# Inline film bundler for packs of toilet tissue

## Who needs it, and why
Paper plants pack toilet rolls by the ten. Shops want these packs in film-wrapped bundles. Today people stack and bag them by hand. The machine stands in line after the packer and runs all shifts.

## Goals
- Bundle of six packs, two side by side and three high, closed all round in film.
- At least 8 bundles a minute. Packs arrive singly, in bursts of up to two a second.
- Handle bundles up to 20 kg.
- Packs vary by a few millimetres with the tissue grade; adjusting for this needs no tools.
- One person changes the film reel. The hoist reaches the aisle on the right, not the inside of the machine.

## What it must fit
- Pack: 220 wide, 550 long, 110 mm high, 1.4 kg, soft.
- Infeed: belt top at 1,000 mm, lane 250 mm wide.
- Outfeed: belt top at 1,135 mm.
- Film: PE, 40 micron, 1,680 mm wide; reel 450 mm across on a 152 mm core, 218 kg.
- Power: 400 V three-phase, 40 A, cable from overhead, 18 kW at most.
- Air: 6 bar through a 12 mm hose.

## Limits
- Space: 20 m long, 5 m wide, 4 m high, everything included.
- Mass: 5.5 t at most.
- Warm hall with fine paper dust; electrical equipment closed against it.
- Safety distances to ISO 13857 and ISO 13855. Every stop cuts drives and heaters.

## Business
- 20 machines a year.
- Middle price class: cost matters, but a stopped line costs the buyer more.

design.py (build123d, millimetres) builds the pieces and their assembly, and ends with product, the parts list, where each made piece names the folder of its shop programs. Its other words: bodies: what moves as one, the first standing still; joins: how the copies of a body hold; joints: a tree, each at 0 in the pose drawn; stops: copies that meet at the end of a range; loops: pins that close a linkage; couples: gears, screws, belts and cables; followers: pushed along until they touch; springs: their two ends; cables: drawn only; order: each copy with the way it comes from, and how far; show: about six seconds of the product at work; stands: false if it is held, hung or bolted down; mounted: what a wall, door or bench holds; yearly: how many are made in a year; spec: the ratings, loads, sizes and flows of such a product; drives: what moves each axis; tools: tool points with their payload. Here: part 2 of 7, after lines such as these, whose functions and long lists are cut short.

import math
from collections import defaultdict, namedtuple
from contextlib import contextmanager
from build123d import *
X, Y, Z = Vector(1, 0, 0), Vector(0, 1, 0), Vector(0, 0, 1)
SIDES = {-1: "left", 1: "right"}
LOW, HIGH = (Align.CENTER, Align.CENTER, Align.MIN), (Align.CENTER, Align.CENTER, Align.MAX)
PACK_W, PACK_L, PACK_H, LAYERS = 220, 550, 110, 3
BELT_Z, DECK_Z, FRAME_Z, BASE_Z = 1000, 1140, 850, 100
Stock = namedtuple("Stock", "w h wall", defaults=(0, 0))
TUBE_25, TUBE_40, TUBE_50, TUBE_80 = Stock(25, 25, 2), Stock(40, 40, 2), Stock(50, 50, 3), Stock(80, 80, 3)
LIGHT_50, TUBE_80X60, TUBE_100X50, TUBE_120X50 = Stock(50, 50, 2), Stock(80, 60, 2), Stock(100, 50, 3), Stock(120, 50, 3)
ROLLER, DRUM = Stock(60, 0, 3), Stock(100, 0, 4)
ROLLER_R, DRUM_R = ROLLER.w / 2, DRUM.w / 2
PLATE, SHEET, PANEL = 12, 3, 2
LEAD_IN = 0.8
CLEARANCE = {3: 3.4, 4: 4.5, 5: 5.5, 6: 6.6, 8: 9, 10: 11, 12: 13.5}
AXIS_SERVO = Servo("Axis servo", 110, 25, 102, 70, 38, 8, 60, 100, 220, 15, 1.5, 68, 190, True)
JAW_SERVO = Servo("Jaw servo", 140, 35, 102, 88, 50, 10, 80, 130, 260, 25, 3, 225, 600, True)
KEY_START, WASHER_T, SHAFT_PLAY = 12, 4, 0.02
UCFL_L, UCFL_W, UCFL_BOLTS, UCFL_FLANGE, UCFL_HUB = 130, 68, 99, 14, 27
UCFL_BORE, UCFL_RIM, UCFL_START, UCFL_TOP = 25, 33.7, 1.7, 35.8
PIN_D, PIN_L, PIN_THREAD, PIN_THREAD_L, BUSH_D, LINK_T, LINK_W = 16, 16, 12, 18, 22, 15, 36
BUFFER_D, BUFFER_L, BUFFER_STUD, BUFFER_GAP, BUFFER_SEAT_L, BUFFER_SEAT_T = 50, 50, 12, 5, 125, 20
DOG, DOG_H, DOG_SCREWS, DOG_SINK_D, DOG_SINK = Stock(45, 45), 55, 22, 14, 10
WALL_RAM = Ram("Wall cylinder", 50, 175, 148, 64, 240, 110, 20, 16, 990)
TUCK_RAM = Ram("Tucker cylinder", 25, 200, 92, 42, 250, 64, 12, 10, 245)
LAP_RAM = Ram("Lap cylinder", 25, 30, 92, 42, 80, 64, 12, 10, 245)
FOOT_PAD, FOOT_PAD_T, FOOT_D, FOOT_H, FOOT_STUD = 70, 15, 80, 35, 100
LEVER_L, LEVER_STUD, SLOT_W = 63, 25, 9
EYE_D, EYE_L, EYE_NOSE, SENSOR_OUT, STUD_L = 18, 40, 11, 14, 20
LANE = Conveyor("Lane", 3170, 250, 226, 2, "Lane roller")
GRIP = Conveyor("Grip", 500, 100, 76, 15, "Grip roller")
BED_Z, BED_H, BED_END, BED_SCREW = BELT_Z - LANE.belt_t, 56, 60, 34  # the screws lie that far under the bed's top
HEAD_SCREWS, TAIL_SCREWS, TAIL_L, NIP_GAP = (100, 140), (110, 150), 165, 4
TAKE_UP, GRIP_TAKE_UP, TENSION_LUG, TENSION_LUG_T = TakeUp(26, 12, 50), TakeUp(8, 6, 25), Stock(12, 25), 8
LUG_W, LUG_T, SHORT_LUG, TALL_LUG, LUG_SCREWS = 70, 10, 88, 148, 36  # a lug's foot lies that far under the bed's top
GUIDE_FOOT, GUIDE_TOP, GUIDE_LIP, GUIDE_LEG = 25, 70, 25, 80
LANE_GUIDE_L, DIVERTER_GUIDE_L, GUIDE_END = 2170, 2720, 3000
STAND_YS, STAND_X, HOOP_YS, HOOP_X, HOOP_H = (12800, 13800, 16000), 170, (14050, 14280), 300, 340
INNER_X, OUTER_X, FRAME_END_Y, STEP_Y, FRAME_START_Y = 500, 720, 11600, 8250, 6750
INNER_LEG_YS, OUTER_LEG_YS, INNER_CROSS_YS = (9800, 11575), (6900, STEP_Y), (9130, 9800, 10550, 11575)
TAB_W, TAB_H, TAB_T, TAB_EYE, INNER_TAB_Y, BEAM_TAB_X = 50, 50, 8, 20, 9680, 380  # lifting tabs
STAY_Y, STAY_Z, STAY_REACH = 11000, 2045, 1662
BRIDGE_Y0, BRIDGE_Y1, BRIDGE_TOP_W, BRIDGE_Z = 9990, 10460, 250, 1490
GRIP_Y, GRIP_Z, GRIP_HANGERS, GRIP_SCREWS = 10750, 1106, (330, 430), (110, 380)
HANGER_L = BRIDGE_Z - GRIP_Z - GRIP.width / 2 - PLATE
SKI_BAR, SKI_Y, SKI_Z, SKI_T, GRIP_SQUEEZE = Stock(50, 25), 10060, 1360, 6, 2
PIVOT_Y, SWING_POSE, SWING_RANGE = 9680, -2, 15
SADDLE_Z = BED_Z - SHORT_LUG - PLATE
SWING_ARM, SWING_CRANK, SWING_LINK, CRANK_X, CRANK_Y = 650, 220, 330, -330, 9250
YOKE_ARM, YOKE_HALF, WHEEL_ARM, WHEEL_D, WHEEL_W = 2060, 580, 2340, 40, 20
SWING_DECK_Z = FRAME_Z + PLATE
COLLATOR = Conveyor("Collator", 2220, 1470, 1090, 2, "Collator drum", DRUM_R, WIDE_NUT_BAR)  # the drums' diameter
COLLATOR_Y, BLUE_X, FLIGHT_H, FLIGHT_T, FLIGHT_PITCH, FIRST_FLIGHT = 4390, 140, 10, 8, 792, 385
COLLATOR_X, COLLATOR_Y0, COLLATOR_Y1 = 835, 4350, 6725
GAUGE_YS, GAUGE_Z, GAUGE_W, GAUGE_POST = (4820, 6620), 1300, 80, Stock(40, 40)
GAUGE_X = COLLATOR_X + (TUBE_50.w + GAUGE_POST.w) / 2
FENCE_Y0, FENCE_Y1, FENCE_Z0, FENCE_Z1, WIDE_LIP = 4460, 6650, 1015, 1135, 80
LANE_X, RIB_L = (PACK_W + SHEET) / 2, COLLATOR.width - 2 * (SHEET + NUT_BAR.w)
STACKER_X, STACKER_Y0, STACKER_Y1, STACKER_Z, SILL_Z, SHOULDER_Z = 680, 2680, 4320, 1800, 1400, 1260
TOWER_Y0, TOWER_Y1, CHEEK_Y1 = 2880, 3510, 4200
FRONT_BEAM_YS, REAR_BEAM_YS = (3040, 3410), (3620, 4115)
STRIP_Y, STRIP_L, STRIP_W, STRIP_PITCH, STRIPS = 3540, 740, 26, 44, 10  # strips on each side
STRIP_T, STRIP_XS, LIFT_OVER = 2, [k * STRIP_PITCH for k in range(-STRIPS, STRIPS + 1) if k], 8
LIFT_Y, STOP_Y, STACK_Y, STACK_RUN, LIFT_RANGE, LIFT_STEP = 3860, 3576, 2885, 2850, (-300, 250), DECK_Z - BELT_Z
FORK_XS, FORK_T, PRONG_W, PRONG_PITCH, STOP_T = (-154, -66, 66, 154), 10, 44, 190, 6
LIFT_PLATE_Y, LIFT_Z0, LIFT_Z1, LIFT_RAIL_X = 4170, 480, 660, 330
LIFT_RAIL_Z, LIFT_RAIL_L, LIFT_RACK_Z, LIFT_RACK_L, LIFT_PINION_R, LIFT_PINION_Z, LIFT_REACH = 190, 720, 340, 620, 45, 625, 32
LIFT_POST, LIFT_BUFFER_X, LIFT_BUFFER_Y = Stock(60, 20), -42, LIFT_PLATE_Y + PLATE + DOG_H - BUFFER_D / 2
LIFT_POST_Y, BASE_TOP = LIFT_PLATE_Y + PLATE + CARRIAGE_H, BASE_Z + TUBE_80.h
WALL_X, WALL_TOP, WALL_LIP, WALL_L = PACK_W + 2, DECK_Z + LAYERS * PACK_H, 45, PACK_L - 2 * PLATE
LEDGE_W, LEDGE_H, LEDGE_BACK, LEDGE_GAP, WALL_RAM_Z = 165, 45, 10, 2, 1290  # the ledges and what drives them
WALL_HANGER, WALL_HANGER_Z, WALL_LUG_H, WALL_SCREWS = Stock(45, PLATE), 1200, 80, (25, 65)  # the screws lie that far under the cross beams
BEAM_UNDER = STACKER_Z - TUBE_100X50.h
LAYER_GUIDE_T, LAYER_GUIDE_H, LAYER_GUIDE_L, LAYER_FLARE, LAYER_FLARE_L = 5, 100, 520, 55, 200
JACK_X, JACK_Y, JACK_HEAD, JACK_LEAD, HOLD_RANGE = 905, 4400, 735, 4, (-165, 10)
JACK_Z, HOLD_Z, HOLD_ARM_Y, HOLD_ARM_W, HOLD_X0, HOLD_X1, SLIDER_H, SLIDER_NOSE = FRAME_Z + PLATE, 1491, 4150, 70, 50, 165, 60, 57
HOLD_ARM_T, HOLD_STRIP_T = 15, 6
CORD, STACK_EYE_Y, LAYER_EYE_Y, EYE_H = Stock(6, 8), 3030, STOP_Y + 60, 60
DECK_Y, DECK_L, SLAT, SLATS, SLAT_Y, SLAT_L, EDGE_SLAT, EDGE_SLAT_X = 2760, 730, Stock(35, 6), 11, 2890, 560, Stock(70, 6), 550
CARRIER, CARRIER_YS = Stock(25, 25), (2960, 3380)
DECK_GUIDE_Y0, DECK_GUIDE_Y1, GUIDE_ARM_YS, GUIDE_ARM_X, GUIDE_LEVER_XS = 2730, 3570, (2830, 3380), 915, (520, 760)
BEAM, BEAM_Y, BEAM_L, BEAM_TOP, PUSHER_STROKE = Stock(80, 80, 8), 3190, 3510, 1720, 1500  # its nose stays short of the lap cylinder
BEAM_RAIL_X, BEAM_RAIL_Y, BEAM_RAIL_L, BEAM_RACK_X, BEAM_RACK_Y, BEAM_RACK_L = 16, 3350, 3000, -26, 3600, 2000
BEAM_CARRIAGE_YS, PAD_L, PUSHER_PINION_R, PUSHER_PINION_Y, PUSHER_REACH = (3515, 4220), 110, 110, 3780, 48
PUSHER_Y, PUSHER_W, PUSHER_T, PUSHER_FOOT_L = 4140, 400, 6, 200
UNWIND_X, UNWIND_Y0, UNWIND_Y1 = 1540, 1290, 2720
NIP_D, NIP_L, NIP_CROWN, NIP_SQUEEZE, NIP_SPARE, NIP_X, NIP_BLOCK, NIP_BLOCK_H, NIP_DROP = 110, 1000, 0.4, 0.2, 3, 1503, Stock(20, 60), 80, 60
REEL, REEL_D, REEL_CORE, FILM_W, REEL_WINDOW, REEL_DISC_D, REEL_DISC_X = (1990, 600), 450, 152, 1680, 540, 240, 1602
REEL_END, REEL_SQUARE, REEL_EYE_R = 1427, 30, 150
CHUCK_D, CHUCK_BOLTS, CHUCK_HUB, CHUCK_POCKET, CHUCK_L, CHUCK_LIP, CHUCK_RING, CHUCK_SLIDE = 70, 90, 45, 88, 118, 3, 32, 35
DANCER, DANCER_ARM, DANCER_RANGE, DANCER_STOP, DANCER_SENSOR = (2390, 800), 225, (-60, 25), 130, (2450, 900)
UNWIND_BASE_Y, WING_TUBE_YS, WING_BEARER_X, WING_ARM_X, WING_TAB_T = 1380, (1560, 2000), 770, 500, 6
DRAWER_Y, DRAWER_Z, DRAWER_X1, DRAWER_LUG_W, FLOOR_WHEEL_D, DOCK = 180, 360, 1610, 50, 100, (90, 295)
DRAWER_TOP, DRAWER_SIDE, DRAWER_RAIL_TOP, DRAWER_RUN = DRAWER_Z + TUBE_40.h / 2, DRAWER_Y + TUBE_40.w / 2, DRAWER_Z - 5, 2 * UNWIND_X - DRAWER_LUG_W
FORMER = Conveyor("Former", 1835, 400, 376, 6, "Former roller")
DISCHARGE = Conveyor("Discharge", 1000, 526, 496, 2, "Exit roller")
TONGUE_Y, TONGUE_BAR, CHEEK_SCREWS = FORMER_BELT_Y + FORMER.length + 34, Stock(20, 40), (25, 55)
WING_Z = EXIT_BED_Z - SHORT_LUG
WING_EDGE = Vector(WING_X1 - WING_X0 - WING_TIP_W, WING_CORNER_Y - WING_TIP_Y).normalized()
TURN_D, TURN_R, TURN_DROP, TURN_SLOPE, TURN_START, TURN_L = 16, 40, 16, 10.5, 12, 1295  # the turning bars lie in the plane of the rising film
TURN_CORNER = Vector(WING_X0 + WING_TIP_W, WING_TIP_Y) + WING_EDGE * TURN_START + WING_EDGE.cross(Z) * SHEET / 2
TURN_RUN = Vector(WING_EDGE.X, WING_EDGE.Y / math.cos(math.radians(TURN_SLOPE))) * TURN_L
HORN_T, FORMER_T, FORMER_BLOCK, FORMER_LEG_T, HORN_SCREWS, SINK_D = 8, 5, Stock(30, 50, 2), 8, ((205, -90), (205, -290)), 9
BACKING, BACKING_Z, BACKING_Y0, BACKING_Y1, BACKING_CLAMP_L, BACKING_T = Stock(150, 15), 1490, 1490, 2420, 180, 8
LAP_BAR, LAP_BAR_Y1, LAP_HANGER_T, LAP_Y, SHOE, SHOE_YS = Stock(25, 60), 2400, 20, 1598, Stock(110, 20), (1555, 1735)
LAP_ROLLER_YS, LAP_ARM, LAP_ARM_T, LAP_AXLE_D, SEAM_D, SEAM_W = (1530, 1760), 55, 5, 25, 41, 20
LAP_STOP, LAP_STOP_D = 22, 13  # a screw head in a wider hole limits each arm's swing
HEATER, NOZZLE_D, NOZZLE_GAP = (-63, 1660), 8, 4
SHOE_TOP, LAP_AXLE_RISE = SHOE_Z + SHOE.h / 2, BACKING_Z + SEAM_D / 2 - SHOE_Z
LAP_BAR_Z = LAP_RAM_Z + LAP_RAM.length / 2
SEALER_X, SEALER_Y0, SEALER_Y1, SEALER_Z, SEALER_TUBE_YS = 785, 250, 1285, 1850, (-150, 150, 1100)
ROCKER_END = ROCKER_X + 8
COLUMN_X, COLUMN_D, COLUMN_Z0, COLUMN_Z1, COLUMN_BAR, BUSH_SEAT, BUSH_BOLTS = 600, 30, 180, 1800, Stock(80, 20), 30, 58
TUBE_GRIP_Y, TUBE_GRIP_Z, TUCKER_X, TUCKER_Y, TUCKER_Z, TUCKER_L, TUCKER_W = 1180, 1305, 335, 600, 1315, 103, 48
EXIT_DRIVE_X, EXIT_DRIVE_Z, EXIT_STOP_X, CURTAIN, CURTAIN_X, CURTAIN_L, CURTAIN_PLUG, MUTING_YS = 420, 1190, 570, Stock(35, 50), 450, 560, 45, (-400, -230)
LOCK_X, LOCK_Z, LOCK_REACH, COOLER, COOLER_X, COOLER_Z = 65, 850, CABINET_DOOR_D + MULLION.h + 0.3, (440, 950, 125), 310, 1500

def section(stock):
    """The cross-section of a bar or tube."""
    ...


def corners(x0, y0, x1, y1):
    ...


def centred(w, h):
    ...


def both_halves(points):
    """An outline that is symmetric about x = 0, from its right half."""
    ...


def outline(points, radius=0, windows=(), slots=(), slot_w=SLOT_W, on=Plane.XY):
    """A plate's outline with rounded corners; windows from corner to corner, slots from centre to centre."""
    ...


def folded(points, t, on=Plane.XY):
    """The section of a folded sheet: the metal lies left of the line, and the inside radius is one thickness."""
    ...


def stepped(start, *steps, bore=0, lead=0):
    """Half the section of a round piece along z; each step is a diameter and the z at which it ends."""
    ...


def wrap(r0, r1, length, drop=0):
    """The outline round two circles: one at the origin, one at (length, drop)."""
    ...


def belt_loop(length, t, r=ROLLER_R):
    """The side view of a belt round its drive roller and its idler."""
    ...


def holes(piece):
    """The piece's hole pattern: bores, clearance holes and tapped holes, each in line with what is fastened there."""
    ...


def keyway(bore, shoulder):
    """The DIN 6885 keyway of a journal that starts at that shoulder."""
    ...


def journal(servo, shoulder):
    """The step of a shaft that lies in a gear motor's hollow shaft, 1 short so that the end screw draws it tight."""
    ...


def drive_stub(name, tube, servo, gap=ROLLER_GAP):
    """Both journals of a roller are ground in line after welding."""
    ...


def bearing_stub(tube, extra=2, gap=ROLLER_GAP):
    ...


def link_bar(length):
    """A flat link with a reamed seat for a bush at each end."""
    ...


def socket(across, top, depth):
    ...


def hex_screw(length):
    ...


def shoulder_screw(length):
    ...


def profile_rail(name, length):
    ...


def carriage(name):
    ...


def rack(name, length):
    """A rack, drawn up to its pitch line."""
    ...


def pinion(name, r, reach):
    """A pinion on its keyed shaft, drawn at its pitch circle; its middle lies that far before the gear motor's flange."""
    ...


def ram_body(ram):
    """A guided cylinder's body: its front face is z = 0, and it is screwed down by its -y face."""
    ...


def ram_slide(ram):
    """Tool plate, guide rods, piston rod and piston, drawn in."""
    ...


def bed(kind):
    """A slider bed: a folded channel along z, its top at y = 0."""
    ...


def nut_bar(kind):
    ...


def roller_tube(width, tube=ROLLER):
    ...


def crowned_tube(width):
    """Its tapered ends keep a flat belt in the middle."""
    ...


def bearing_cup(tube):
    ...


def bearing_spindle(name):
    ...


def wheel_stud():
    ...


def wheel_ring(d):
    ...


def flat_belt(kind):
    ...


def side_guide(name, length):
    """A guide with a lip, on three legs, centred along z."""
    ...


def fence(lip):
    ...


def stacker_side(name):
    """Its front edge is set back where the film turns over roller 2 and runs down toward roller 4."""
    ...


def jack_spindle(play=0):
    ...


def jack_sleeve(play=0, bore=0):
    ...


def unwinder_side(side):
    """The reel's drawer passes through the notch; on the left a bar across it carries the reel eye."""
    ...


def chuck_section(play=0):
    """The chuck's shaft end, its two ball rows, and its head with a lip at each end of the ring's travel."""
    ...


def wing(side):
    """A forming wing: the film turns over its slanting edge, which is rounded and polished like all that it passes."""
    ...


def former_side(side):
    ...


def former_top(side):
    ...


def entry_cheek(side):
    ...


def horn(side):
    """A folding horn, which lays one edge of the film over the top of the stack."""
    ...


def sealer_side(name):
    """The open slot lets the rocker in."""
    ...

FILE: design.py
def make_drum_drive_stub():
    return drive_stub("Drum drive stub", DRUM, AXIS_SERVO)


def make_drum_bearing_stub():
    return bearing_stub(DRUM)


def make_flange_unit_housing():
    with BuildPart() as piece:
        for side in SIDES:
            extrude(wrap(UCFL_W / 2, (UCFL_L - UCFL_BOLTS) / 2, side * UCFL_BOLTS / 2), UCFL_FLANGE, dir=Z)
        Cylinder(UCFL_W / 2 - 2, UCFL_HUB, align=LOW)
        revolve(stepped(0, (52, 7), (UCFL_RIM + 0.1, 11.95), (42.1, 20.05), (UCFL_RIM + 0.1, 24), (52, UCFL_HUB)), Axis.Z, mode=Mode.SUBTRACT)
        holes("Flange unit housing")
    return piece.part


def make_flange_unit_ring():
    """Inner ring with its ball row; a grub screw locks it on the shaft."""
    with BuildPart() as piece:
        revolve(stepped(UCFL_START, (UCFL_RIM, 12), (42, 20), (UCFL_RIM, UCFL_TOP), bore=UCFL_BORE), Axis.Z)
        holes("Flange unit ring")
    return piece.part


def make_grub_screw():
    with BuildPart() as piece:
        Cylinder(3, 6, align=HIGH)
        socket(3, 0, 3)
    return piece.part


def make_roller_bearing_cup():
    return bearing_cup(ROLLER)


def make_roller_bearing_spindle():
    return bearing_spindle("Roller bearing spindle")


def make_link_bush():
    with BuildPart() as piece:
        revolve(stepped(0, (BUSH_D + 0.04, LINK_T), bore=PIN_D, lead=0.5), Axis.Z)
    return piece.part


def make_link_pin():
    return shoulder_screw(PIN_L)


def make_foot_pad():
    with BuildPart() as piece:
        extrude(outline(centred(FOOT_PAD, FOOT_PAD), 3), FOOT_PAD_T)
        holes("Foot pad")
    return piece.part


def make_levelling_foot():
    with BuildPart() as piece:
        revolve(outline([(0, 0), (FOOT_D / 2, 0), (FOOT_D / 2, 5), (12, 22), (12, FOOT_H), (8, FOOT_H), (8, FOOT_H + FOOT_STUD), (0, FOOT_H + FOOT_STUD)], on=Plane.XZ), Axis.Z)
        with Locations((0, 30)):
            Hole(CLEARANCE[10] / 2)
    return piece.part


def make_earth_stud():
    with BuildPart() as piece:
        revolve(stepped(0, (14, STUD_L - 4), (8, STUD_L)), Axis.Z)
    return piece.part


def make_clamping_lever():
    with BuildPart() as piece:
        revolve(stepped(-LEVER_STUD, (8, 0), (18.5, 26), lead=LEAD_IN), Axis.Z)
        extrude(outline([(0, 12), (LEVER_L, 31), (LEVER_L, 39), (0, 24)], 2, on=Plane.XZ), 6, both=True)
    return piece.part


def make_photo_eye():
    with BuildPart() as piece:
        revolve(stepped(-EYE_NOSE, (EYE_D, 0), (26, 4), (EYE_D, EYE_L - 10), (12, EYE_L)), Axis.Z)
    return piece.part


def make_tissue_pack():
    with BuildPart() as piece:
        extrude(outline(centred(PACK_W, PACK_L), 45), PACK_H)
        fillet(piece.faces().filter_by(Axis.Z).edges(), 20)
    return piece.part


def make_lane_bed():
    return bed(LANE)


def make_lane_nut_bar():
    return nut_bar(LANE)


def make_grip_nut_bar():
    return nut_bar(GRIP)


def make_lane_hoop():
    with BuildPart() as piece:
        x = LANE.width / 2 + LUG_T
        extrude(outline(both_halves([(HOOP_X - 25, HOOP_H - 30), (HOOP_X - 25, 25), (x, 25), (x, 0), (HOOP_X, 0), (HOOP_X, HOOP_H)]), 3), PLATE)
    return piece.part


def make_lane_roller():
    return crowned_tube(LANE.width)


def make_lane_belt():
    return flat_belt(LANE)


def make_head_plate():
    """Takes the gear motor or the flange unit, so that the drive can be on either side."""
    with BuildPart() as piece:
        extrude(outline([(-40, -68), (45, -68), (75, -26), (160, -26), (160, 26), (75, 26), (45, 68), (-40, 68)], 6), PLATE)
        holes("Head plate")
    return piece.part


def make_tail_plate():
    """The slot takes up the belt."""
    with BuildPart() as piece:
        extrude(outline(corners(-TAIL_L, -26, 34, 26), 25, slots=[(-TAKE_UP.slack, 0, TAKE_UP.tight, 0)], slot_w=CLEARANCE[10]), PLATE)
        holes("Tail plate")
    return piece.part


def make_tension_lug():
    with BuildPart() as piece:
        extrude(section(TENSION_LUG), TENSION_LUG_T)
        holes("Tension lug")
    return piece.part


def make_tension_screw_25():
    return hex_screw(GRIP_TAKE_UP.screw)


def make_tension_screw_50():
    return hex_screw(TAKE_UP.screw)


def make_nip_cover():
    # Keeps fingers from where the belt runs onto a tail roller outside the guard
    with BuildPart() as piece:
        half, floor = LANE.width / 2 + PLATE + PANEL, -ROLLER.w - LANE.belt_t - NIP_GAP - PANEL
        extrude(folded([(-half, 12 - BED_SCREW), (-half, floor), (half, floor), (half, 12 - BED_SCREW)], PANEL, Plane.XY.offset(-TAIL_L)), TAIL_L + ROLLER_R)
        extrude(outline(corners(-BED_SCREW - 14, 12 - TAIL_SCREWS[0], 0, ROLLER.w), 4, on=Plane.YZ), half, both=True, mode=Mode.SUBTRACT)
        holes("Nip cover")
    return piece.part


def make_short_lug():
    with BuildPart() as piece:
        extrude(outline(corners(-LUG_W / 2, 0, LUG_W / 2, SHORT_LUG - 14), 2), LUG_T)
        holes("Short lug")
    return piece.part


def make_tall_lug():
    with BuildPart() as piece:
        extrude(outline(corners(-LUG_W / 2, 0, LUG_W / 2, TALL_LUG - 14), 2), LUG_T)
        holes("Tall lug")
    return piece.part


def make_lane_guide():
    return side_guide("Lane guide", LANE_GUIDE_L)


def make_diverter_guide():
    return side_guide("Diverter guide", DIVERTER_GUIDE_L)


def make_inner_rail():
    with BuildPart() as piece:
        extrude(section(TUBE_50), FRAME_END_Y - STEP_Y - TUBE_50.w / 2)
    return piece.part


def make_outer_rail():
    with BuildPart() as piece:
        extrude(section(TUBE_50), STEP_Y + TUBE_50.w / 2 - FRAME_START_Y)
    return piece.part


def make_inner_cross_tube():
    with BuildPart() as piece:
        extrude(section(LIGHT_50), 2 * INNER_X - TUBE_50.w)
        holes("Inner cross tube")
    return piece.part


def make_outer_cross_tube():
    with BuildPart() as piece:
        extrude(section(LIGHT_50), 2 * OUTER_X - TUBE_50.w)
        holes("Outer cross tube")
    return piece.part


def make_low_rail():
    with BuildPart() as piece:
        extrude(section(TUBE_50), INNER_LEG_YS[0] - STEP_Y - TUBE_50.w)
    return piece.part


def make_track_tube():
    """The diverter's nose rolls on it."""
    with BuildPart() as piece:
        extrude(section(TUBE_120X50), 2 * OUTER_X - TUBE_50.w)
    return piece.part


def make_frame_leg():
    with BuildPart() as piece:
        extrude(section(TUBE_50), FRAME_Z - TUBE_50.h - BASE_Z)
    return piece.part


def make_stand_head():
    with BuildPart() as piece:
        extrude(section(TUBE_50), 2 * STAND_X + TUBE_50.w)
    return piece.part


def make_stand_brace():
    with BuildPart() as piece:
        extrude(section(LIGHT_50), 2 * STAND_X - TUBE_50.w)
        holes("Stand brace")
    return piece.part


def make_stay_post():
    with BuildPart() as piece:
        extrude(section(TUBE_25), STAY_Z - FRAME_Z)
    return piece.part


def make_stay_arm():
    with BuildPart() as piece:
        extrude(section(TUBE_25), STAY_REACH - INNER_X + TUBE_25.w / 2)
    return piece.part


def make_stay_tab():
    with BuildPart() as piece:
        extrude(outline(corners(-40, -5, 40, 26), 4), SHEET)
        holes("Stay tab")
    return piece.part


def make_lifting_tab():
    with BuildPart() as piece:
        extrude(outline(both_halves([(TAB_W / 2, 0), (TAB_W / 2, TAB_H - 15), (10, TAB_H)]), 2), TAB_T)
        with Locations((0, TAB_H / 2)):
            Hole(TAB_EYE / 2)
    return piece.part


def make_stay_gusset():
    with BuildPart() as piece:
        extrude(outline([(0, 0), (200, 0), (200, -10), (10, -100), (0, -100)]), SHEET)
    return piece.part


def make_bridge_side():
    """The slot sets the height of the hold-down ski."""
    with BuildPart() as piece:
        length, height, ski = BRIDGE_Y1 - BRIDGE_Y0, BRIDGE_Z - FRAME_Z, (SKI_Y - BRIDGE_Y0, SKI_Z - FRAME_Z)
        edge = [(0, 0), (length, 0), (length, height), (length - BRIDGE_TOP_W, height), (0, height - 60)]
        extrude(outline(edge, 3, [(130, 70, length - 70, height - 90)], [(ski[0], ski[1] - 40, ski[0], ski[1] + 50)]), PLATE)
        holes("Bridge side")
    return piece.part


def make_bridge_top():
    """The slots set the grips' spacing."""
    with BuildPart() as piece:
        rows = [GRIP_Y - BRIDGE_Y1 - y for y in GRIP_HANGERS]
        extrude(outline(corners(-INNER_X - 15, -BRIDGE_TOP_W, INNER_X + 15, 0), 5, slots=[(s * 80, y, s * 300, y) for s in SIDES for y in rows]), PLATE)
    return piece.part


def make_ski_bar():
    with BuildPart() as piece:
        extrude(section(SKI_BAR), 2 * INNER_X - PLATE)
        holes("Ski bar")
    return piece.part


def make_hold_ski():
    """Keeps a pack down as the grips release it."""
    with BuildPart() as piece:
        drop = SKI_Z - BELT_Z - PACK_H - 4
        extrude(folded([(0, 12), (0, -drop), (260, -drop), (320, 25 - drop)], SKI_T), 40, both=True)
        holes("Hold ski")
    return piece.part


def make_grip_bed():
    return bed(GRIP)


def make_grip_roller():
    return crowned_tube(GRIP.width)


def make_grip_belt():
    return flat_belt(GRIP)


def make_grip_plate():
    with BuildPart() as piece:
        extrude(outline([(-70, -46), (70, -46), (100, -30), (GRIP.length + 28, -30), (GRIP.length + 28, 28), (100, 28), (70, 39), (-70, 39)], 5,
                        slots=[(GRIP.length - GRIP_TAKE_UP.slack, 0, GRIP.length + GRIP_TAKE_UP.tight, 0)], slot_w=CLEARANCE[10]), PLATE)
        holes("Grip plate")
    return piece.part


def make_grip_hanger():
    with BuildPart() as piece:
        extrude(section(Stock(25)), HANGER_L)
        holes("Grip hanger")
    return piece.part


def make_swing_deck():
    # Carries the pivot's bearings and the swing drive
    with BuildPart() as piece:
        extrude(outline(corners(-440, INNER_CROSS_YS[0] - PIVOT_Y, 90, INNER_CROSS_YS[1] - PIVOT_Y), 10, [(-220, -460, 30, -130)]), PLATE)
        holes("Swing deck")
    return piece.part


def make_pivot_saddle():
    with BuildPart() as piece:
        extrude(outline(centred(LANE.width + 50, 90), 5), PLATE)
        Hole(15.15)
    return piece.part


def make_link_saddle():
    with BuildPart() as piece:
        extrude(outline(centred(LANE.width + 50, 90), 5), PLATE)
        holes("Link saddle")
    return piece.part


def make_pivot_shaft():
    with BuildPart() as piece:
        shoulder = SADDLE_Z - SWING_DECK_Z - UCFL_TOP
        revolve(stepped(-PLATE + 2, (30, shoulder), (UCFL_BORE - SHAFT_PLAY, 88), lead=LEAD_IN), Axis.Z)
    return piece.part


def make_diverter_yoke():
    """Two tapered arms, and a tongue for the track roller."""
    with BuildPart() as piece:
        tongue = YOKE_ARM - WHEEL_ARM - 10
        extrude(outline(both_halves([(35, tongue), (35, -60), (170, -60), (YOKE_HALF, 5), (YOKE_HALF, 60)]), 8,
                        [(s * a, low, s * b, 40) for s in SIDES for a, b, low in ((190, 320, -15), (350, 460, 5))]), PLATE)
    return piece.part


def make_wheel_lug():
    with BuildPart() as piece:
        extrude(outline(corners(-25, -15, 25, SADDLE_Z - FRAME_Z - WHEEL_D / 2), 2), PLATE)
        holes("Wheel lug")
    return piece.part


def make_track_roller_stud():
    return wheel_stud()


def make_track_roller_ring():
    return wheel_ring(WHEEL_D)


def make_crank_shaft():
    with BuildPart() as piece:
        under = FRAME_Z - SADDLE_Z + PIN_L + LINK_T
        revolve(stepped(under - LINK_T + 2, (30, under), (38, 0), journal(AXIS_SERVO, 0), lead=LEAD_IN), Axis.Z)
        keyway(AXIS_SERVO.bore, 0)
        holes("Crank shaft")
    return piece.part


def make_swing_crank():
    with BuildPart() as piece:
        extrude(wrap(35, LINK_W / 2, SWING_CRANK), LINK_T)
        Hole(15.15)
        holes("Swing crank")
    return piece.part


def make_swing_link():
    return link_bar(SWING_LINK)


def make_collator_rail():
    with BuildPart() as piece:
        extrude(section(TUBE_50), COLLATOR_Y1 - COLLATOR_Y0)
    return piece.part


def make_collator_cross_tube():
    with BuildPart() as piece:
        extrude(section(LIGHT_50), 2 * COLLATOR_X - TUBE_50.w)
        holes("Collator cross tube")
    return piece.part


def make_collator_bed():
    return bed(COLLATOR)


def make_bed_rib():
    with BuildPart() as piece:
        extrude(section(TUBE_40), RIB_L)
    return piece.part


def make_collator_nut_bar():
    return nut_bar(COLLATOR)


def make_collator_drum():
    return roller_tube(COLLATOR.width, DRUM)


def make_collator_belt():
    with BuildPart() as piece:
        extrude(belt_loop(COLLATOR.length, COLLATOR.belt_t, DRUM_R), COLLATOR.belt_w / 2, both=True)
        for run, first in ((1, FIRST_FLIGHT), (-1, FLIGHT_PITCH - FIRST_FLIGHT - math.pi * DRUM_R)):
            with Locations(*[(first + k * FLIGHT_PITCH, run * (DRUM_R + 1 + FLIGHT_H / 2)) for k in range(3)]):
                Box(FLIGHT_T, FLIGHT_H, COLLATOR.belt_w)
    return piece.part


def make_drum_motor_plate():
    with BuildPart() as piece:
        extrude(outline([(-62, -86), (62, -86), (90, -10), (160, -10), (160, 44), (90, 44), (62, 86), (-62, 86)], 6), PLATE)
        holes("Drum motor plate")
    return piece.part


def make_drum_bearing_plate():
    with BuildPart() as piece:
        extrude(outline([(-40, -70), (45, -70), (90, -10), (160, -10), (160, 44), (75, 44), (45, 70), (-40, 70)], 6), PLATE)
        holes("Drum bearing plate")
    return piece.part


def make_gauge_post():
    with BuildPart() as piece:
        extrude(section(GAUGE_POST), GAUGE_Z - PLATE - FRAME_Z + 150)
        holes("Gauge post")
    return piece.part


def make_gauge_bar():
    """The lane guides hang in its two slots."""
    with BuildPart() as piece:
        extrude(outline(centred(2 * GAUGE_X + GAUGE_POST.w, GAUGE_W), 4, slots=[(30 - GAUGE_X, 0, -60, 0), (-20, 0, GAUGE_X - 30, 0)], slot_w=PLATE), PLATE)
        holes("Gauge bar")
    return piece.part


def make_collator_guide():
    return fence(GUIDE_LIP + SHEET)


def make_wide_collator_guide():
    """Parked beside the belt in the two-lane format."""
    return fence(WIDE_LIP)


def make_guide_hanger():
    with BuildPart() as piece:
        extrude(section(Stock(16, 16)), GAUGE_Z - PLATE - FENCE_Z1)
        holes("Guide hanger")
    return piece.part


def make_left_stacker_side():
    return stacker_side("Left stacker side")


def make_right_stacker_side():
    return stacker_side("Right stacker side")


def make_stacker_cheek():
    """Carries the two rear cross beams out over the lift."""
    with BuildPart() as piece:
        length = CHEEK_Y1 - TOWER_Y1
        extrude(outline([(-45, -500), (40, -500), (240, -140), (length, -80), (length, 10), (-45, 10)], 8), PLATE)
    return piece.part


def make_front_cross_beam():
    with BuildPart() as piece:
        extrude(section(TUBE_100X50), 2 * STACKER_X)
    return piece.part


def make_rear_cross_beam():
    with BuildPart() as piece:
        extrude(section(TUBE_100X50), 2 * (STACKER_X - PLATE))
    return piece.part


def make_stacker_base_tube():
    with BuildPart() as piece:
        extrude(section(TUBE_80), 2 * STACKER_X)
    return piece.part


def make_lift_tie():
    with BuildPart() as piece:
        extrude(section(TUBE_50), 2 * STACKER_X)
    return piece.part


def make_lift_post():
    with BuildPart() as piece:
        extrude(section(LIFT_POST), LIFT_RAIL_Z + LIFT_RAIL_L - BASE_TOP)
        holes("Lift post")
    return piece.part


def make_lift_gear_plate():
    with BuildPart() as piece:
        extrude(outline(corners(-64, BASE_TOP - LIFT_PINION_Z, 64, 95), 3), PLATE)
        holes("Lift gear plate")
    return piece.part


def make_lift_rail():
    return profile_rail("Lift rail", LIFT_RAIL_L)


def make_lift_carriage():
    return carriage("Lift carriage")


def make_lift_rack():
    return rack("Lift rack", LIFT_RACK_L)


def make_lift_pinion():
    return pinion("Lift pinion", LIFT_PINION_R, LIFT_REACH)


def make_lift_plate():
    """Its tongue backs the rack and rises between the two middle strips."""
    with BuildPart() as piece:
        half = LIFT_RAIL_X + 30
        extrude(outline(both_halves([(20, LIFT_RACK_Z), (20, LIFT_Z0), (half, LIFT_Z0), (half, LIFT_Z1), (20, LIFT_Z1), (20, LIFT_RACK_Z + LIFT_RACK_L)]), 8), PLATE)
        holes("Lift plate")
    return piece.part

def make_end_buffer():
    with BuildPart() as piece:
        revolve(stepped(-BUFFER_STUD, (8, 0), (BUFFER_D, BUFFER_L)), Axis.Z)
        fillet(piece.edges().sort_by(Axis.Z)[-1], 4)
    return piece.part


def make_buffer_dog():
    with BuildPart() as piece:
        extrude(section(DOG), DOG_H)
        holes("Buffer dog")
    return piece.part


def make_buffer_seat():
    """Welded across a tube of the frame; its round nose holds a buffer out beside it."""
    with BuildPart() as piece:
        extrude(outline(corners(-BUFFER_D / 2, -BUFFER_D / 2, BUFFER_D / 2, BUFFER_SEAT_L - BUFFER_D / 2)), BUFFER_SEAT_T)
        fillet(piece.edges().filter_by(Axis.Z).group_by(Axis.Y)[0], 20)
        holes("Buffer seat")
    return piece.part


def make_lift_fork():
    """Three prongs, which pass between the strips and through the ledges' slots."""
    with BuildPart() as piece:
        back, top = LIFT_PLATE_Y - LIFT_Y, BELT_Z - LIFT_Z1
        prongs = [p for y in (PRONG_PITCH, 0, -PRONG_PITCH) for p in ((y + PRONG_W / 2, 0), (y + PRONG_W / 2, top), (y - PRONG_W / 2, top), (y - PRONG_W / 2, 0))]
        extrude(outline([(back, LIFT_Z0 - LIFT_Z1), (back, 0), *prongs[:-1], (-PRONG_PITCH - PRONG_W / 2, -50)], 6), FORK_T)
        holes("Lift fork")
    return piece.part


def make_stacker_roller():
    return roller_tube(2 * STACKER_X)


def make_strip_belt():
    with BuildPart() as piece:
        extrude(belt_loop(STRIP_L, STRIP_T), STRIP_W / 2, both=True)
    return piece.part


def make_deck_cord():
    with BuildPart() as piece:
        extrude(belt_loop(DECK_L, CORD.h), CORD.w / 2, both=True)
    return piece.part


def make_deck_plate():
    # Carries the cords
    with BuildPart() as piece:
        extrude(outline(corners(-SLATS * STRIP_PITCH - 50, 0, SLATS * STRIP_PITCH + 50, SLAT_L), 3), SHEET)
    return piece.part


def make_strip_comb():
    # Keeps each strip in its track, clear of the lift's forks
    with BuildPart() as piece:
        half = STRIP_W / 2 + 1.5
        notches = [p for x in reversed(STRIP_XS) for p in ((x + half, 20), (x + half, -8), (x - half, -8), (x - half, 20))]
        extrude(outline([(-STACKER_X, -40), (STACKER_X, -40), (STACKER_X, 20), *notches, (-STACKER_X, 20)], 2), PLATE)
        holes("Strip comb")
    return piece.part


def make_stop_plate():
    """Squares each layer over the lift."""
    with BuildPart() as piece:
        extrude(outline(corners(-STACKER_X, 6, STACKER_X, DECK_Z - BELT_Z - 4)), STOP_T)
        holes("Stop plate")
    return piece.part


def make_wall_shelf():
    with BuildPart() as piece:
        extrude(outline(corners(0, -85, 250, 85), 3), PLATE)
        holes("Wall shelf")
    return piece.part


def make_wall_cylinder_body():
    return ram_body(WALL_RAM)


def make_wall_cylinder_slide():
    return ram_slide(WALL_RAM)


def make_stack_wall():
    """Stands still, and keeps the stack in place while the ledge is drawn out from under it."""
    with BuildPart() as piece:
        height = WALL_TOP - DECK_Z - SHEET
        extrude(folded([(SHEET, LEDGE_GAP), (SHEET, height), (SHEET + WALL_LIP, height)], SHEET), WALL_L / 2, both=True)
    return piece.part


def make_stack_ledge():
    """Carries the stack; the lift's prongs pass through its slots."""
    with BuildPart() as piece:
        extrude(folded([(-LEDGE_W, -SHEET), (LEDGE_BACK, -SHEET), (LEDGE_BACK, LEDGE_H)], SHEET), PACK_L / 2, both=True)
        for z in (-PRONG_PITCH, 0, PRONG_PITCH):
            extrude(outline(corners(-2 * LEDGE_W, z - PRONG_W / 2 - 8, -50, z + PRONG_W / 2 + 8), 6, on=Plane.XZ), SHEET, mode=Mode.SUBTRACT)
    return piece.part


def make_wall_hanger():
    with BuildPart() as piece:
        extrude(section(WALL_HANGER), BEAM_UNDER - 10 - WALL_HANGER_Z)
        holes("Wall hanger")
    return piece.part


def make_wall_lug():
    with BuildPart() as piece:
        extrude(section(WALL_HANGER), WALL_LUG_H)
        holes("Wall lug")
    return piece.part


def make_layer_guide():
    """Closes a layer up to the width between the walls."""
    with BuildPart() as piece:
        extrude(folded([(LAYER_FLARE, LAYER_GUIDE_L + LAYER_FLARE_L), (0, LAYER_GUIDE_L), (0, 0), (90, 0)], LAYER_GUIDE_T), LAYER_GUIDE_H / 2, both=True)
        holes("Layer guide")
    return piece.part


def make_wall_pad():
    with BuildPart() as piece:
        extrude(outline(corners(-60, DECK_Z + 8 - WALL_RAM_Z, 60, 35), 6), PLATE)
        holes("Wall pad")
    return piece.part


def make_deck_carrier():
    with BuildPart() as piece:
        extrude(section(CARRIER), 2 * STACKER_X)
        holes("Deck carrier")
    return piece.part


def make_deck_slat():
    with BuildPart() as piece:
        extrude(section(SLAT), SLAT_L)
    return piece.part


def make_edge_slat():
    with BuildPart() as piece:
        extrude(section(EDGE_SLAT), SLAT_L - 50)
    return piece.part


def make_guide_shelf():
    with BuildPart() as piece:
        extrude(outline(corners(GUIDE_LEVER_XS[0] - 30, -35, GUIDE_LEVER_XS[1] + 60, 35), 5), PLATE)
        holes("Guide shelf")
    return piece.part


def make_deck_guide():
    """The stack eye looks through its hole."""
    with BuildPart() as piece:
        extrude(outline(corners(0, 6, DECK_GUIDE_Y1 - DECK_GUIDE_Y0, WALL_TOP - DECK_Z), 15), SHEET)
        with Locations((STACK_EYE_Y - DECK_GUIDE_Y0, EYE_H)):
            Hole(20)
    return piece.part


def make_guide_arm():
    """Its slot sets the bundle's width."""
    with BuildPart() as piece:
        extrude(outline(corners(WALL_X + SHEET, -22, GUIDE_ARM_X, 22), 2, slots=[(GUIDE_LEVER_XS[0] - 210, 0, GUIDE_LEVER_XS[1] + 60, 0)], slot_w=PLATE), PLATE)
        holes("Guide arm")
    return piece.part


def make_carriage_pad():
    with BuildPart() as piece:
        extrude(outline(centred(90, PAD_L)), PLATE)
        holes("Carriage pad")
    return piece.part


def make_pusher_gear_plate():
    with BuildPart() as piece:
        near, far = REAR_BEAM_YS[0] + TUBE_100X50.w / 2 - PUSHER_PINION_Y, REAR_BEAM_YS[1] - TUBE_100X50.w / 2 - PUSHER_PINION_Y
        extrude(outline([(near, -98), (far, -98), (far, -55), (135, -20), (135, 70), (70, 135), (-70, 135), (-135, 70), (-135, -40), (near, -40)], 2), PLATE)
        holes("Pusher gear plate")
    return piece.part


def make_pinion_hood():
    with BuildPart() as piece:
        extrude(folded([(125, -35), (125, 60), (60, 125), (-60, 125), (-125, 60), (-125, -35)], 2), 55)
    return piece.part


def make_pusher_beam():
    with BuildPart() as piece:
        extrude(section(BEAM), BEAM_L)
        holes("Pusher beam")
    return piece.part


def make_beam_nose_cap():
    with BuildPart() as piece:
        extrude(outline(centred(BEAM.w + 4, BEAM.h + 4), 3), 4)
        holes("Beam nose cap")
    return piece.part


def make_beam_tail_cap():
    with BuildPart() as piece:
        extrude(outline(both_halves([(45, -45), (45, 10), (85, 25), (85, 65)]), 5), PLATE)
        holes("Beam tail cap")
    return piece.part


def make_pusher_rail():
    return profile_rail("Pusher rail", BEAM_RAIL_L)


def make_pusher_rack():
    return rack("Pusher rack", BEAM_RACK_L)


def make_pusher_pinion():
    return pinion("Pusher pinion", PUSHER_PINION_R, PUSHER_REACH)


def make_pusher_foot():
    with BuildPart() as piece:
        extrude(outline(corners(-BEAM.w / 2, 0, BEAM.w / 2, PUSHER_FOOT_L), 4), PLATE)
        holes("Pusher foot")
    return piece.part


def make_pusher_web():
    with BuildPart() as piece:
        drop = BEAM_TOP - BEAM.h - PLATE - DECK_Z - 90
        extrude(outline([(0, 0), (PUSHER_FOOT_L - 10, 0), (20, -drop), (0, -drop)], 2), 8)
    return piece.part


def make_pusher_plate():
    """Its tongue runs between the hold-down strips."""
    with BuildPart() as piece:
        extrude(outline(both_halves([(PUSHER_W / 2, 10), (PUSHER_W / 2, 170), (HOLD_X0 - 6, 170), (HOLD_X0 - 6, WALL_TOP - DECK_Z)]), 10), PUSHER_T)
    return piece.part


def make_jack_seat():
    with BuildPart() as piece:
        extrude(outline(corners(-90, -45, 45, 45), 5), PLATE)
        holes("Jack seat")
    return piece.part


def make_jack_column():
    """A slotted guide tube with a foot and a head that takes the bevel wheel on either side."""
    with BuildPart() as piece:
        extrude(outline(centred(80, 80), 6), 10)
        Cylinder(20, JACK_HEAD, align=LOW)
        extrude(outline(centred(70, 90), 8, on=Plane.XY.offset(JACK_HEAD)), 35, both=True)
        revolve(jack_spindle(0.05), Axis.Z, mode=Mode.SUBTRACT)
        for turn in (0, 180):
            revolve(Rot(0, 0, turn) * jack_sleeve(0.05), Axis((0, 0, JACK_HEAD), X), mode=Mode.SUBTRACT)
        with Locations((0, 0, HOLD_Z - JACK_Z + HOLD_RANGE[1])):
            Cylinder(16, SLIDER_H + HOLD_RANGE[1] - HOLD_RANGE[0], align=HIGH, mode=Mode.SUBTRACT)
            Box(30, 10.1, SLIDER_H + HOLD_RANGE[1] - HOLD_RANGE[0], align=(Align.MAX, Align.CENTER, Align.MAX), mode=Mode.SUBTRACT)
        holes("Jack column")
    return piece.part


def make_jack_spindle():
    with BuildPart() as piece:
        revolve(jack_spindle(), Axis.Z)
    return piece.part


def make_jack_sleeve():
    with BuildPart() as piece:
        revolve(jack_sleeve(bore=12.1), Axis((0, 0, JACK_HEAD), X))
        holes("Jack sleeve")
    return piece.part


def make_jack_slider():
    """A collar round the tube, whose nut reaches in through the slot."""
    with BuildPart() as piece:
        extrude(outline(corners(-SLIDER_NOSE - 20, -35, 30, 35), 6), -SLIDER_H)
        Hole(20.05)
        Cylinder(15.9, SLIDER_H, align=HIGH)
        Box(25, 10, SLIDER_H, align=(Align.MAX, Align.CENTER, Align.MAX))
        Hole(10.05)
        holes("Jack slider")
    return piece.part


def make_jack_shaft():
    with BuildPart() as piece:
        extrude(section(Stock(12)), 2 * JACK_X + 140)
    return piece.part


def make_jack_knob():
    with BuildPart() as piece:
        revolve(stepped(0, (24, 16), (60, 36), bore=12.1, lead=2), Axis.Z)
        holes("Jack knob")
    return piece.part


def make_hold_arm():
    with BuildPart() as piece:
        x, y = JACK_X - SLIDER_NOSE, JACK_Y - HOLD_ARM_Y + 35
        extrude(outline([(HOLD_X0 + 10, 0), (x - 50, 0), (x + 20, HOLD_ARM_W), (x + 20, y), (x - 25, y), (x - 25, HOLD_ARM_W + 30), (x - 55, HOLD_ARM_W), (HOLD_X0 + 10, HOLD_ARM_W)], 6), HOLD_ARM_T)
        holes("Hold arm")
    return piece.part


def make_hold_strip():
    with BuildPart() as piece:
        extrude(outline(corners(HOLD_X0, LIFT_Y - PACK_L / 2 - HOLD_ARM_Y, HOLD_X1, JACK_Y + 100 - HOLD_ARM_Y), 15), HOLD_STRIP_T)
    return piece.part


def make_left_unwinder_side():
    return unwinder_side(-1)


def make_right_unwinder_side():
    return unwinder_side(1)


def make_unwinder_cross_tube():
    with BuildPart() as piece:
        extrude(section(TUBE_80X60), 2 * UNWIND_X)
        holes("Unwinder cross tube")
    return piece.part


def make_wing_bearer():
    # Under the wings, with its two arms and posts
    with BuildPart() as piece:
        extrude(section(TUBE_80X60), 2 * WING_BEARER_X)
        holes("Wing bearer")
    return piece.part


def make_wing_arm():
    with BuildPart() as piece:
        extrude(section(TUBE_80X60), WING_TUBE_YS[1] - WING_TUBE_YS[0] - TUBE_80X60.w)
    return piece.part


def make_wing_post():
    with BuildPart() as piece:
        extrude(section(TUBE_50), WING_Z - 2 * TUBE_80X60.h - TUBE_50.h - BASE_Z)
    return piece.part


def make_wing_knee():
    """Reaches over the film from a post that stands behind it."""
    with BuildPart() as piece:
        extrude(section(TUBE_50), WING_TUBE_YS[0] - UNWIND_BASE_Y + (TUBE_80X60.w + TUBE_50.w) / 2)
    return piece.part


def make_wing_tab():
    with BuildPart() as piece:
        extrude(outline(corners(-25, -45, 25, 0), 2), WING_TAB_T)
        holes("Wing tab")
    return piece.part


def make_film_roller():
    return roller_tube(2 * UNWIND_X)


def make_dancer_roller():
    return roller_tube(2 * (UNWIND_X - PIN_L + 0.5))


def make_dancer_link():
    with BuildPart() as piece:
        extrude(wrap(LINK_W / 2, LINK_W / 2, DANCER_ARM), LINK_T)
        Hole(BUSH_D / 2)
        holes("Dancer link")
    return piece.part


def make_feed_drum():
    return roller_tube(2 * UNWIND_X, DRUM)


def make_nip_tube():
    return roller_tube(2 * NIP_X, DRUM)


def make_nip_sleeve():
    """Shorter than the narrowest film; its crown makes up for the bow of both rollers under 820 N."""
    with BuildPart() as piece:
        r, half = NIP_D / 2, NIP_L / 2
        with BuildSketch(Plane.XZ):
            with BuildLine():
                Polyline((r, half), (DRUM_R, half), (DRUM_R, -half), (r, -half))
                ThreePointArc((r, -half), (r + NIP_CROWN, 0), (r, half))
            make_face()
        revolve(axis=Axis.Z)
    return piece.part


def make_nip_bearing_cup():
    return bearing_cup(DRUM)


def make_nip_bearing_spindle():
    return bearing_spindle("Nip bearing spindle")


def make_nip_block():
    with BuildPart() as piece:
        extrude(section(NIP_BLOCK), NIP_BLOCK_H)
        holes("Nip block")
    return piece.part


def make_reel_shaft():
    with BuildPart() as piece:
        extrude(section(DRUM), 2 * REEL_END)
    return piece.part


def make_reel_stub():
    """A square journal, which drops into a safety chuck."""
    with BuildPart() as piece:
        extrude(section(Stock(REEL_SQUARE, REEL_SQUARE)), UNWIND_X + 2 * PLATE - CHUCK_POCKET - 1 - REEL_END)
    return piece.part


def make_reel_end_disc():
    with BuildPart() as piece:
        extrude(section(Stock(DRUM.w - 2 * DRUM.wall - 0.4)), PLATE)
        extrude(section(Stock(REEL_SQUARE + 0.3, REEL_SQUARE + 0.3)), PLATE, mode=Mode.SUBTRACT)
    return piece.part


def make_reel_cone():
    # Centres the reel's core
    with BuildPart() as piece:
        revolve(stepped(-40, (REEL_CORE - 0.2, 0), (REEL_CORE + 18, 10), (DRUM.w + 20, 30), bore=DRUM.w + 0.4, lead=2), Axis.Z)
        holes("Reel cone")
    return piece.part


def make_film_reel():
    with BuildPart() as piece:
        extrude(section(Stock(REEL_D, 0, (REEL_D - REEL_CORE) / 2)), FILM_W / 2, both=True)
    return piece.part


def make_reel_bridge():
    """An end of the drawer: it carries a chuck and its brake."""
    with BuildPart() as piece:
        foot = DRAWER_TOP - REEL[1]
        extrude(outline(both_halves([(DRAWER_SIDE, foot), (DRAWER_SIDE - 30, 65)]), 4, [(-130, foot + 45, 130, -85)]), PLATE)
        holes("Reel bridge")
    return piece.part


def make_reel_disc():
    """Brake disc and hand wheel."""
    with BuildPart() as piece:
        revolve(stepped(0, (45, 18), (REEL_DISC_D, 32), bore=UCFL_BORE + 0.05, lead=1), Axis.Z)
        holes("Reel disc")
    return piece.part


def make_reel_brake():
    with BuildPart() as piece:
        extrude(outline(centred(90, 40), 4), 10)
        extrude(outline(corners(-25, -20, 25, 45), 4), 55)
        with Locations((0, 45, REEL_DISC_X - UNWIND_X - 2 * PLATE + 18)):
            Box(60, 56, 14, align=LOW, mode=Mode.SUBTRACT)
        with Locations(Plane((0, -20, 35), z_dir=-Y).location):
            Cylinder(12, 14, align=LOW)  # the hand release's knob
        holes("Reel brake")
    return piece.part


def make_chuck_housing():
    """Its pilot passes through the bridge from outside."""
    with BuildPart() as piece:
        extrude(outline(centred(CHUCK_BOLTS + 22, CHUCK_BOLTS + 22), 10, on=Plane.XY.offset(-PLATE)), -UCFL_FLANGE)
        revolve(stepped(-PLATE, (CHUCK_D + 20.6, 0), (CHUCK_D + 10, CHUCK_HUB - 1)), Axis.Z)
        revolve(chuck_section(0.05), Axis.Z, mode=Mode.SUBTRACT)
        holes("Chuck housing")
    return piece.part


def make_chuck_head():
    """Its pocket opens toward +y."""
    with BuildPart() as piece:
        half = REEL_SQUARE / 2
        revolve(chuck_section(), Axis.Z)
        for floor, start in ((-half, CHUCK_POCKET), (half, CHUCK_HUB + CHUCK_LIP)):
            extrude(outline(corners(-half - 0.1, floor, half + 0.1, CHUCK_D), on=Plane.XY.offset(start)), CHUCK_L, mode=Mode.SUBTRACT)
    return piece.part


def make_chuck_ring():
    """Its tongue shuts the pocket over the journal."""
    with BuildPart() as piece:
        half = REEL_SQUARE / 2
        revolve(stepped(0, (CHUCK_D + 20, CHUCK_RING), bore=CHUCK_D + 0.1, lead=2), Axis.Z)
        extrude(outline(corners(-half, half + 0.1, half, CHUCK_D / 2 + 5)), CHUCK_RING)
    return piece.part


def make_floor_wheel_stud():
    return wheel_stud()


def make_floor_wheel_ring():
    return wheel_ring(FLOOR_WHEEL_D)


def make_dock_coupling():
    with BuildPart() as piece:
        revolve(stepped(-LOCK_REACH / 2, (16, -PLATE), (EYE_D, 0), (24, 6), (12, 20), bore=4), Axis.Z)
    return piece.part


def make_distance_sensor():
    return make_photo_eye()


def make_sensor_lug():
    with BuildPart() as piece:
        extrude(outline(corners(0, -22, 36, 22), 2), PLATE)
        holes("Sensor lug")
    return piece.part


def make_drawer_beam():
    with BuildPart() as piece:
        extrude(section(TUBE_40), DRAWER_X1 + UNWIND_X + 3 * PLATE)
    return piece.part


def make_drawer_lug():
    """Carries a wheel; the inner two run between the rails and stop at the side plates."""
    with BuildPart() as piece:
        extrude(outline(corners(-DRAWER_LUG_W / 2, -65, DRAWER_LUG_W / 2, 18), 2), PLATE)
        holes("Drawer lug")
    return piece.part


def make_drawer_front():
    """Its two legs carry the floor wheels."""
    with BuildPart() as piece:
        inner, under, sole = DRAWER_Y - TUBE_40.w / 2, DRAWER_Z - TUBE_40.h / 2, FLOOR_WHEEL_D / 2 + 15
        half = [(inner - 50, DOCK[1] - 30), (inner - 10, sole), (DRAWER_SIDE, sole), (DRAWER_SIDE, under), (inner, under), (inner, DRAWER_TOP)]
        extrude(outline(both_halves(half), 2), PLATE)
        holes("Drawer front")
    return piece.part


def make_former_bed():
    return bed(FORMER)


def make_discharge_bed():
    return bed(DISCHARGE)


def make_former_nut_bar():
    return nut_bar(FORMER)


def make_discharge_nut_bar():
    return nut_bar(DISCHARGE)


def make_exit_roller():
    return crowned_tube(DISCHARGE.width)


def make_former_roller():
    return crowned_tube(FORMER.width)


def make_head_spacer():
    # Sets the former belt's drive out beside the bundle
    with BuildPart() as piece:
        extrude(section(Stock(70, 30)), (DISCHARGE.width - FORMER.width) / 2)
        holes("Head spacer")
    return piece.part


def make_former_belt():
    return flat_belt(FORMER)


def make_discharge_belt():
    return flat_belt(DISCHARGE)


def make_muting_plate():
    with BuildPart() as piece:
        extrude(outline(corners(MUTING_YS[0] - 28, -BED_H, MUTING_YS[1] + 28, EYE_H + 35), 8, [(MUTING_YS[0] + 30, 0, MUTING_YS[1] - 30, EYE_H + 10)]), PLATE)
        holes("Muting plate")
    return piece.part


def make_left_wing():
    return wing(-1)


def make_right_wing():
    return wing(1)


def make_turning_bar():
    with BuildPart() as piece:
        with BuildLine() as path:
            FilletPolyline((1, 0), (TURN_CORNER.X, 0), X * TURN_CORNER.X + TURN_RUN, radius=TURN_R)
        sweep(Plane.YZ.offset(1) * section(Stock(TURN_D)), path.line)
    return piece.part


def make_wing_apron():
    """Hangs the turning bar under the wing's edge."""
    with BuildPart() as piece:
        fall = WING_EDGE.Y * math.tan(math.radians(TURN_SLOPE))
        foot = TURN_D / 2 * math.hypot(1, fall) - TURN_DROP
        extrude(outline([(TURN_R, 0), *[(x, foot + fall * x) for x in (TURN_R, TURN_L)], (TURN_L, 0)]), SHEET)
    return piece.part


def make_left_former_side():
    return former_side(-1)


def make_right_former_side():
    return former_side(1)


def make_left_former_top():
    return former_top(-1)


def make_right_former_top():
    return former_top(1)


def make_left_entry_cheek():
    return entry_cheek(-1)


def make_right_entry_cheek():
    return entry_cheek(1)


def make_former_block():
    with BuildPart() as piece:
        extrude(section(FORMER_BLOCK), 120)
    return piece.part


def make_former_leg():
    with BuildPart() as piece:
        extrude(outline(corners(-LUG_W / 2, -BED_H, LUG_W / 2, 150), 4), FORMER_LEG_T)
        holes("Former leg")
    return piece.part


def make_entry_tongue():
    """Bridges from the deck to the belt; the film comes up before its edge."""
    with BuildPart() as piece:
        extrude(folded([(0, -TONGUE_BAR.h), (0, 0), (TONGUE_Y - STACKER_Y0, 0)], SHEET), WALL_X, both=True)
        holes("Entry tongue")
    return piece.part


def make_tongue_bar():
    with BuildPart() as piece:
        extrude(section(TONGUE_BAR), 2 * STACKER_X)
        holes("Tongue bar")
    return piece.part


def make_cheek_bracket():
    with BuildPart() as piece:
        extrude(outline([(0, -260), (30, -260), (70, -20), (70, 22), (0, 22)], 3), PLATE)
        holes("Cheek bracket")
    return piece.part


def make_backing_strip():
    """Reaches into the tube between the horns and lies under the lap: it spares the packs the hot air, and the rollers press on it."""
    with BuildPart() as piece:
        extrude(section(BACKING), BACKING_Y1 - BACKING_Y0)
        holes("Backing strip")
    return piece.part


def make_backing_clamp():
    with BuildPart() as piece:
        extrude(outline(both_halves([(12, -BACKING_CLAMP_L), (BACKING.w / 2, -110), (BACKING.w / 2, 0)]), 4), BACKING_T)
        holes("Backing clamp")
    return piece.part


def make_backing_web():
    with BuildPart() as piece:
        extrude(outline(corners(-130, 0, -25, LAP_BAR_Z + 20 - BACKING_Z - BACKING_T), 3), BACKING_T)
        holes("Backing web")
    return piece.part


def make_left_horn():
    return horn(-1)


def make_right_horn():
    return horn(1)


def make_horn_screw():
    with BuildPart() as piece:
        revolve(outline([(0, -12), (2, -12), (2, 2 - SINK_D / 2), (SINK_D / 2, 0), (0, 0)], on=Plane.XZ), Axis.Z)
        socket(2.5, 0, 1.8)
    return piece.part


def make_lap_bar():
    with BuildPart() as piece:
        extrude(section(LAP_BAR), LAP_BAR_Y1 - SEALER_Y1)
        holes("Lap bar")
    return piece.part


def make_lap_hanger():
    with BuildPart() as piece:
        extrude(outline(both_halves([(30, -45), (90, SEALER_Z - LAP_BAR_Z - TUBE_50.h)])), LAP_HANGER_T)
        holes("Lap hanger")
    return piece.part


def make_lap_cylinder_body():
    return ram_body(LAP_RAM)


def make_lap_cylinder_slide():
    return ram_slide(LAP_RAM)


def make_lap_shoe():
    """The nozzle reaches the seam through its notch."""
    with BuildPart() as piece:
        half, (y0, y1), y = SHOE.w / 2, SHOE_YS, HEATER[1]
        extrude(outline([*corners(-half, y0, half, y1), (-half, y + 10), (10, y + 10), (10, y - 10), (-half, y - 10)], 4), SHOE.h)
        holes("Lap shoe")
    return piece.part


def make_heater_bracket():
    with BuildPart() as piece:
        extrude(outline([*corners(-22, -28, 45, 28), (-22, 7), (7, 7), (7, -7), (-22, -7)], 4), PLATE)
        holes("Heater bracket")
    return piece.part


def make_lap_roller():
    with BuildPart() as piece:
        revolve(stepped(0, (40, LINK_T), bore=PIN_D, lead=1), Axis.Z)
    return piece.part


def make_seam_roller():
    """Its raised band runs on the lap."""
    with BuildPart() as piece:
        half = SHOE.w / 2
        revolve(stepped(-half, (SEAM_D - 5, -SEAM_W / 2), (SEAM_D, SEAM_W / 2), (SEAM_D - 5, half), bore=LAP_AXLE_D + 0.1, lead=1), Axis.Z)
    return piece.part


def make_lap_axle():
    with BuildPart() as piece:
        extrude(section(Stock(LAP_AXLE_D)), SHOE.w + 1)
        holes("Lap axle")
    return piece.part


def make_lap_arm():
    with BuildPart() as piece:
        extrude(wrap(13, 15, LAP_ARM, LAP_AXLE_RISE), LAP_ARM_T)
        for at, d in (((0, 0), PIN_D + 0.2), ((LAP_STOP, 0), LAP_STOP_D), ((LAP_ARM, LAP_AXLE_RISE), PIN_THREAD + 0.3)):
            with Locations(at):
                Hole(d / 2)
    return piece.part


def make_air_heater():
    """Its cranked nozzle ends over the middle of the lap."""
    with BuildPart() as piece:
        drop, tip = PLATE + 8, SHOE_TOP + PLATE - BACKING_Z - NOZZLE_GAP
        with BuildLine(Plane.XZ) as path:
            FilletPolyline((0, 0), (0, -drop), (-HEATER[0], -drop), (-HEATER[0], -tip), radius=NOZZLE_D)
        sweep(section(Stock(NOZZLE_D, 0, 1)), path.line)
        revolve(stepped(0, (56, 4), (30, 90), bore=NOZZLE_D - 2), Axis.Z)
        holes("Air heater")
    return piece.part


def make_left_sealer_side():
    return sealer_side("Left sealer side")


def make_right_sealer_side():
    return sealer_side("Right sealer side")


def make_sealer_cross_tube():
    with BuildPart() as piece:
        extrude(section(TUBE_50), 2 * SEALER_X)
    return piece.part


def make_sealer_duct():
    """Takes the lap sealer's leads along the top of the frame."""
    with BuildPart() as piece:
        extrude(section(Stock(50, 50, 2)), 620)
    return piece.part


def make_column_bar():
    with BuildPart() as piece:
        extrude(section(COLUMN_BAR), 2 * SEALER_X)
        holes("Column bar")
    return piece.part


def make_grip_bridge():
    """The slots set the tube grips' spacing."""
    with BuildPart() as piece:
        extrude(outline(corners(-SEALER_X, -GRIP_HANGERS[1] - 40, SEALER_X, 40 - GRIP_HANGERS[0]), slots=[(s * 200, -y, s * 480, -y) for s in SIDES for y in GRIP_HANGERS]), PLATE)
    return piece.part


def make_tucker_bracket():
    with BuildPart() as piece:
        extrude(outline(corners(TUCKER_X + 15, -55, SEALER_X, 55), 2), PLATE)
        holes("Tucker bracket")
    return piece.part


def make_tucker_cylinder_body():
    return ram_body(TUCK_RAM)


def make_tucker_cylinder_slide():
    return ram_slide(TUCK_RAM)


def make_tucker_blade():
    with BuildPart() as piece:
        half = TUCKER_W / 2
        extrude(folded([(0, 40), (0, 0), (TUCKER_L, 0)], SHEET), half, both=True)
        for s in SIDES:
            extrude(outline([(30, s * half), (TUCKER_L, s * 10), (TUCKER_L, s * half)], on=Plane.XZ), -SHEET, mode=Mode.SUBTRACT)
        holes("Tucker blade")
    return piece.part


def make_rocker_tube():
    with BuildPart() as piece:
        extrude(section(Stock(ROLLER.w, 0, 5)), 2 * ROCKER_END)
    return piece.part


def make_rocker_drive_stub():
    return drive_stub("Rocker drive stub", Stock(ROLLER.w, 0, 5), JAW_SERVO, SEALER_X - ROCKER_END)


def make_rocker_bearing_stub():
    return bearing_stub(Stock(ROLLER.w, 0, 5), gap=SEALER_X - ROCKER_END)
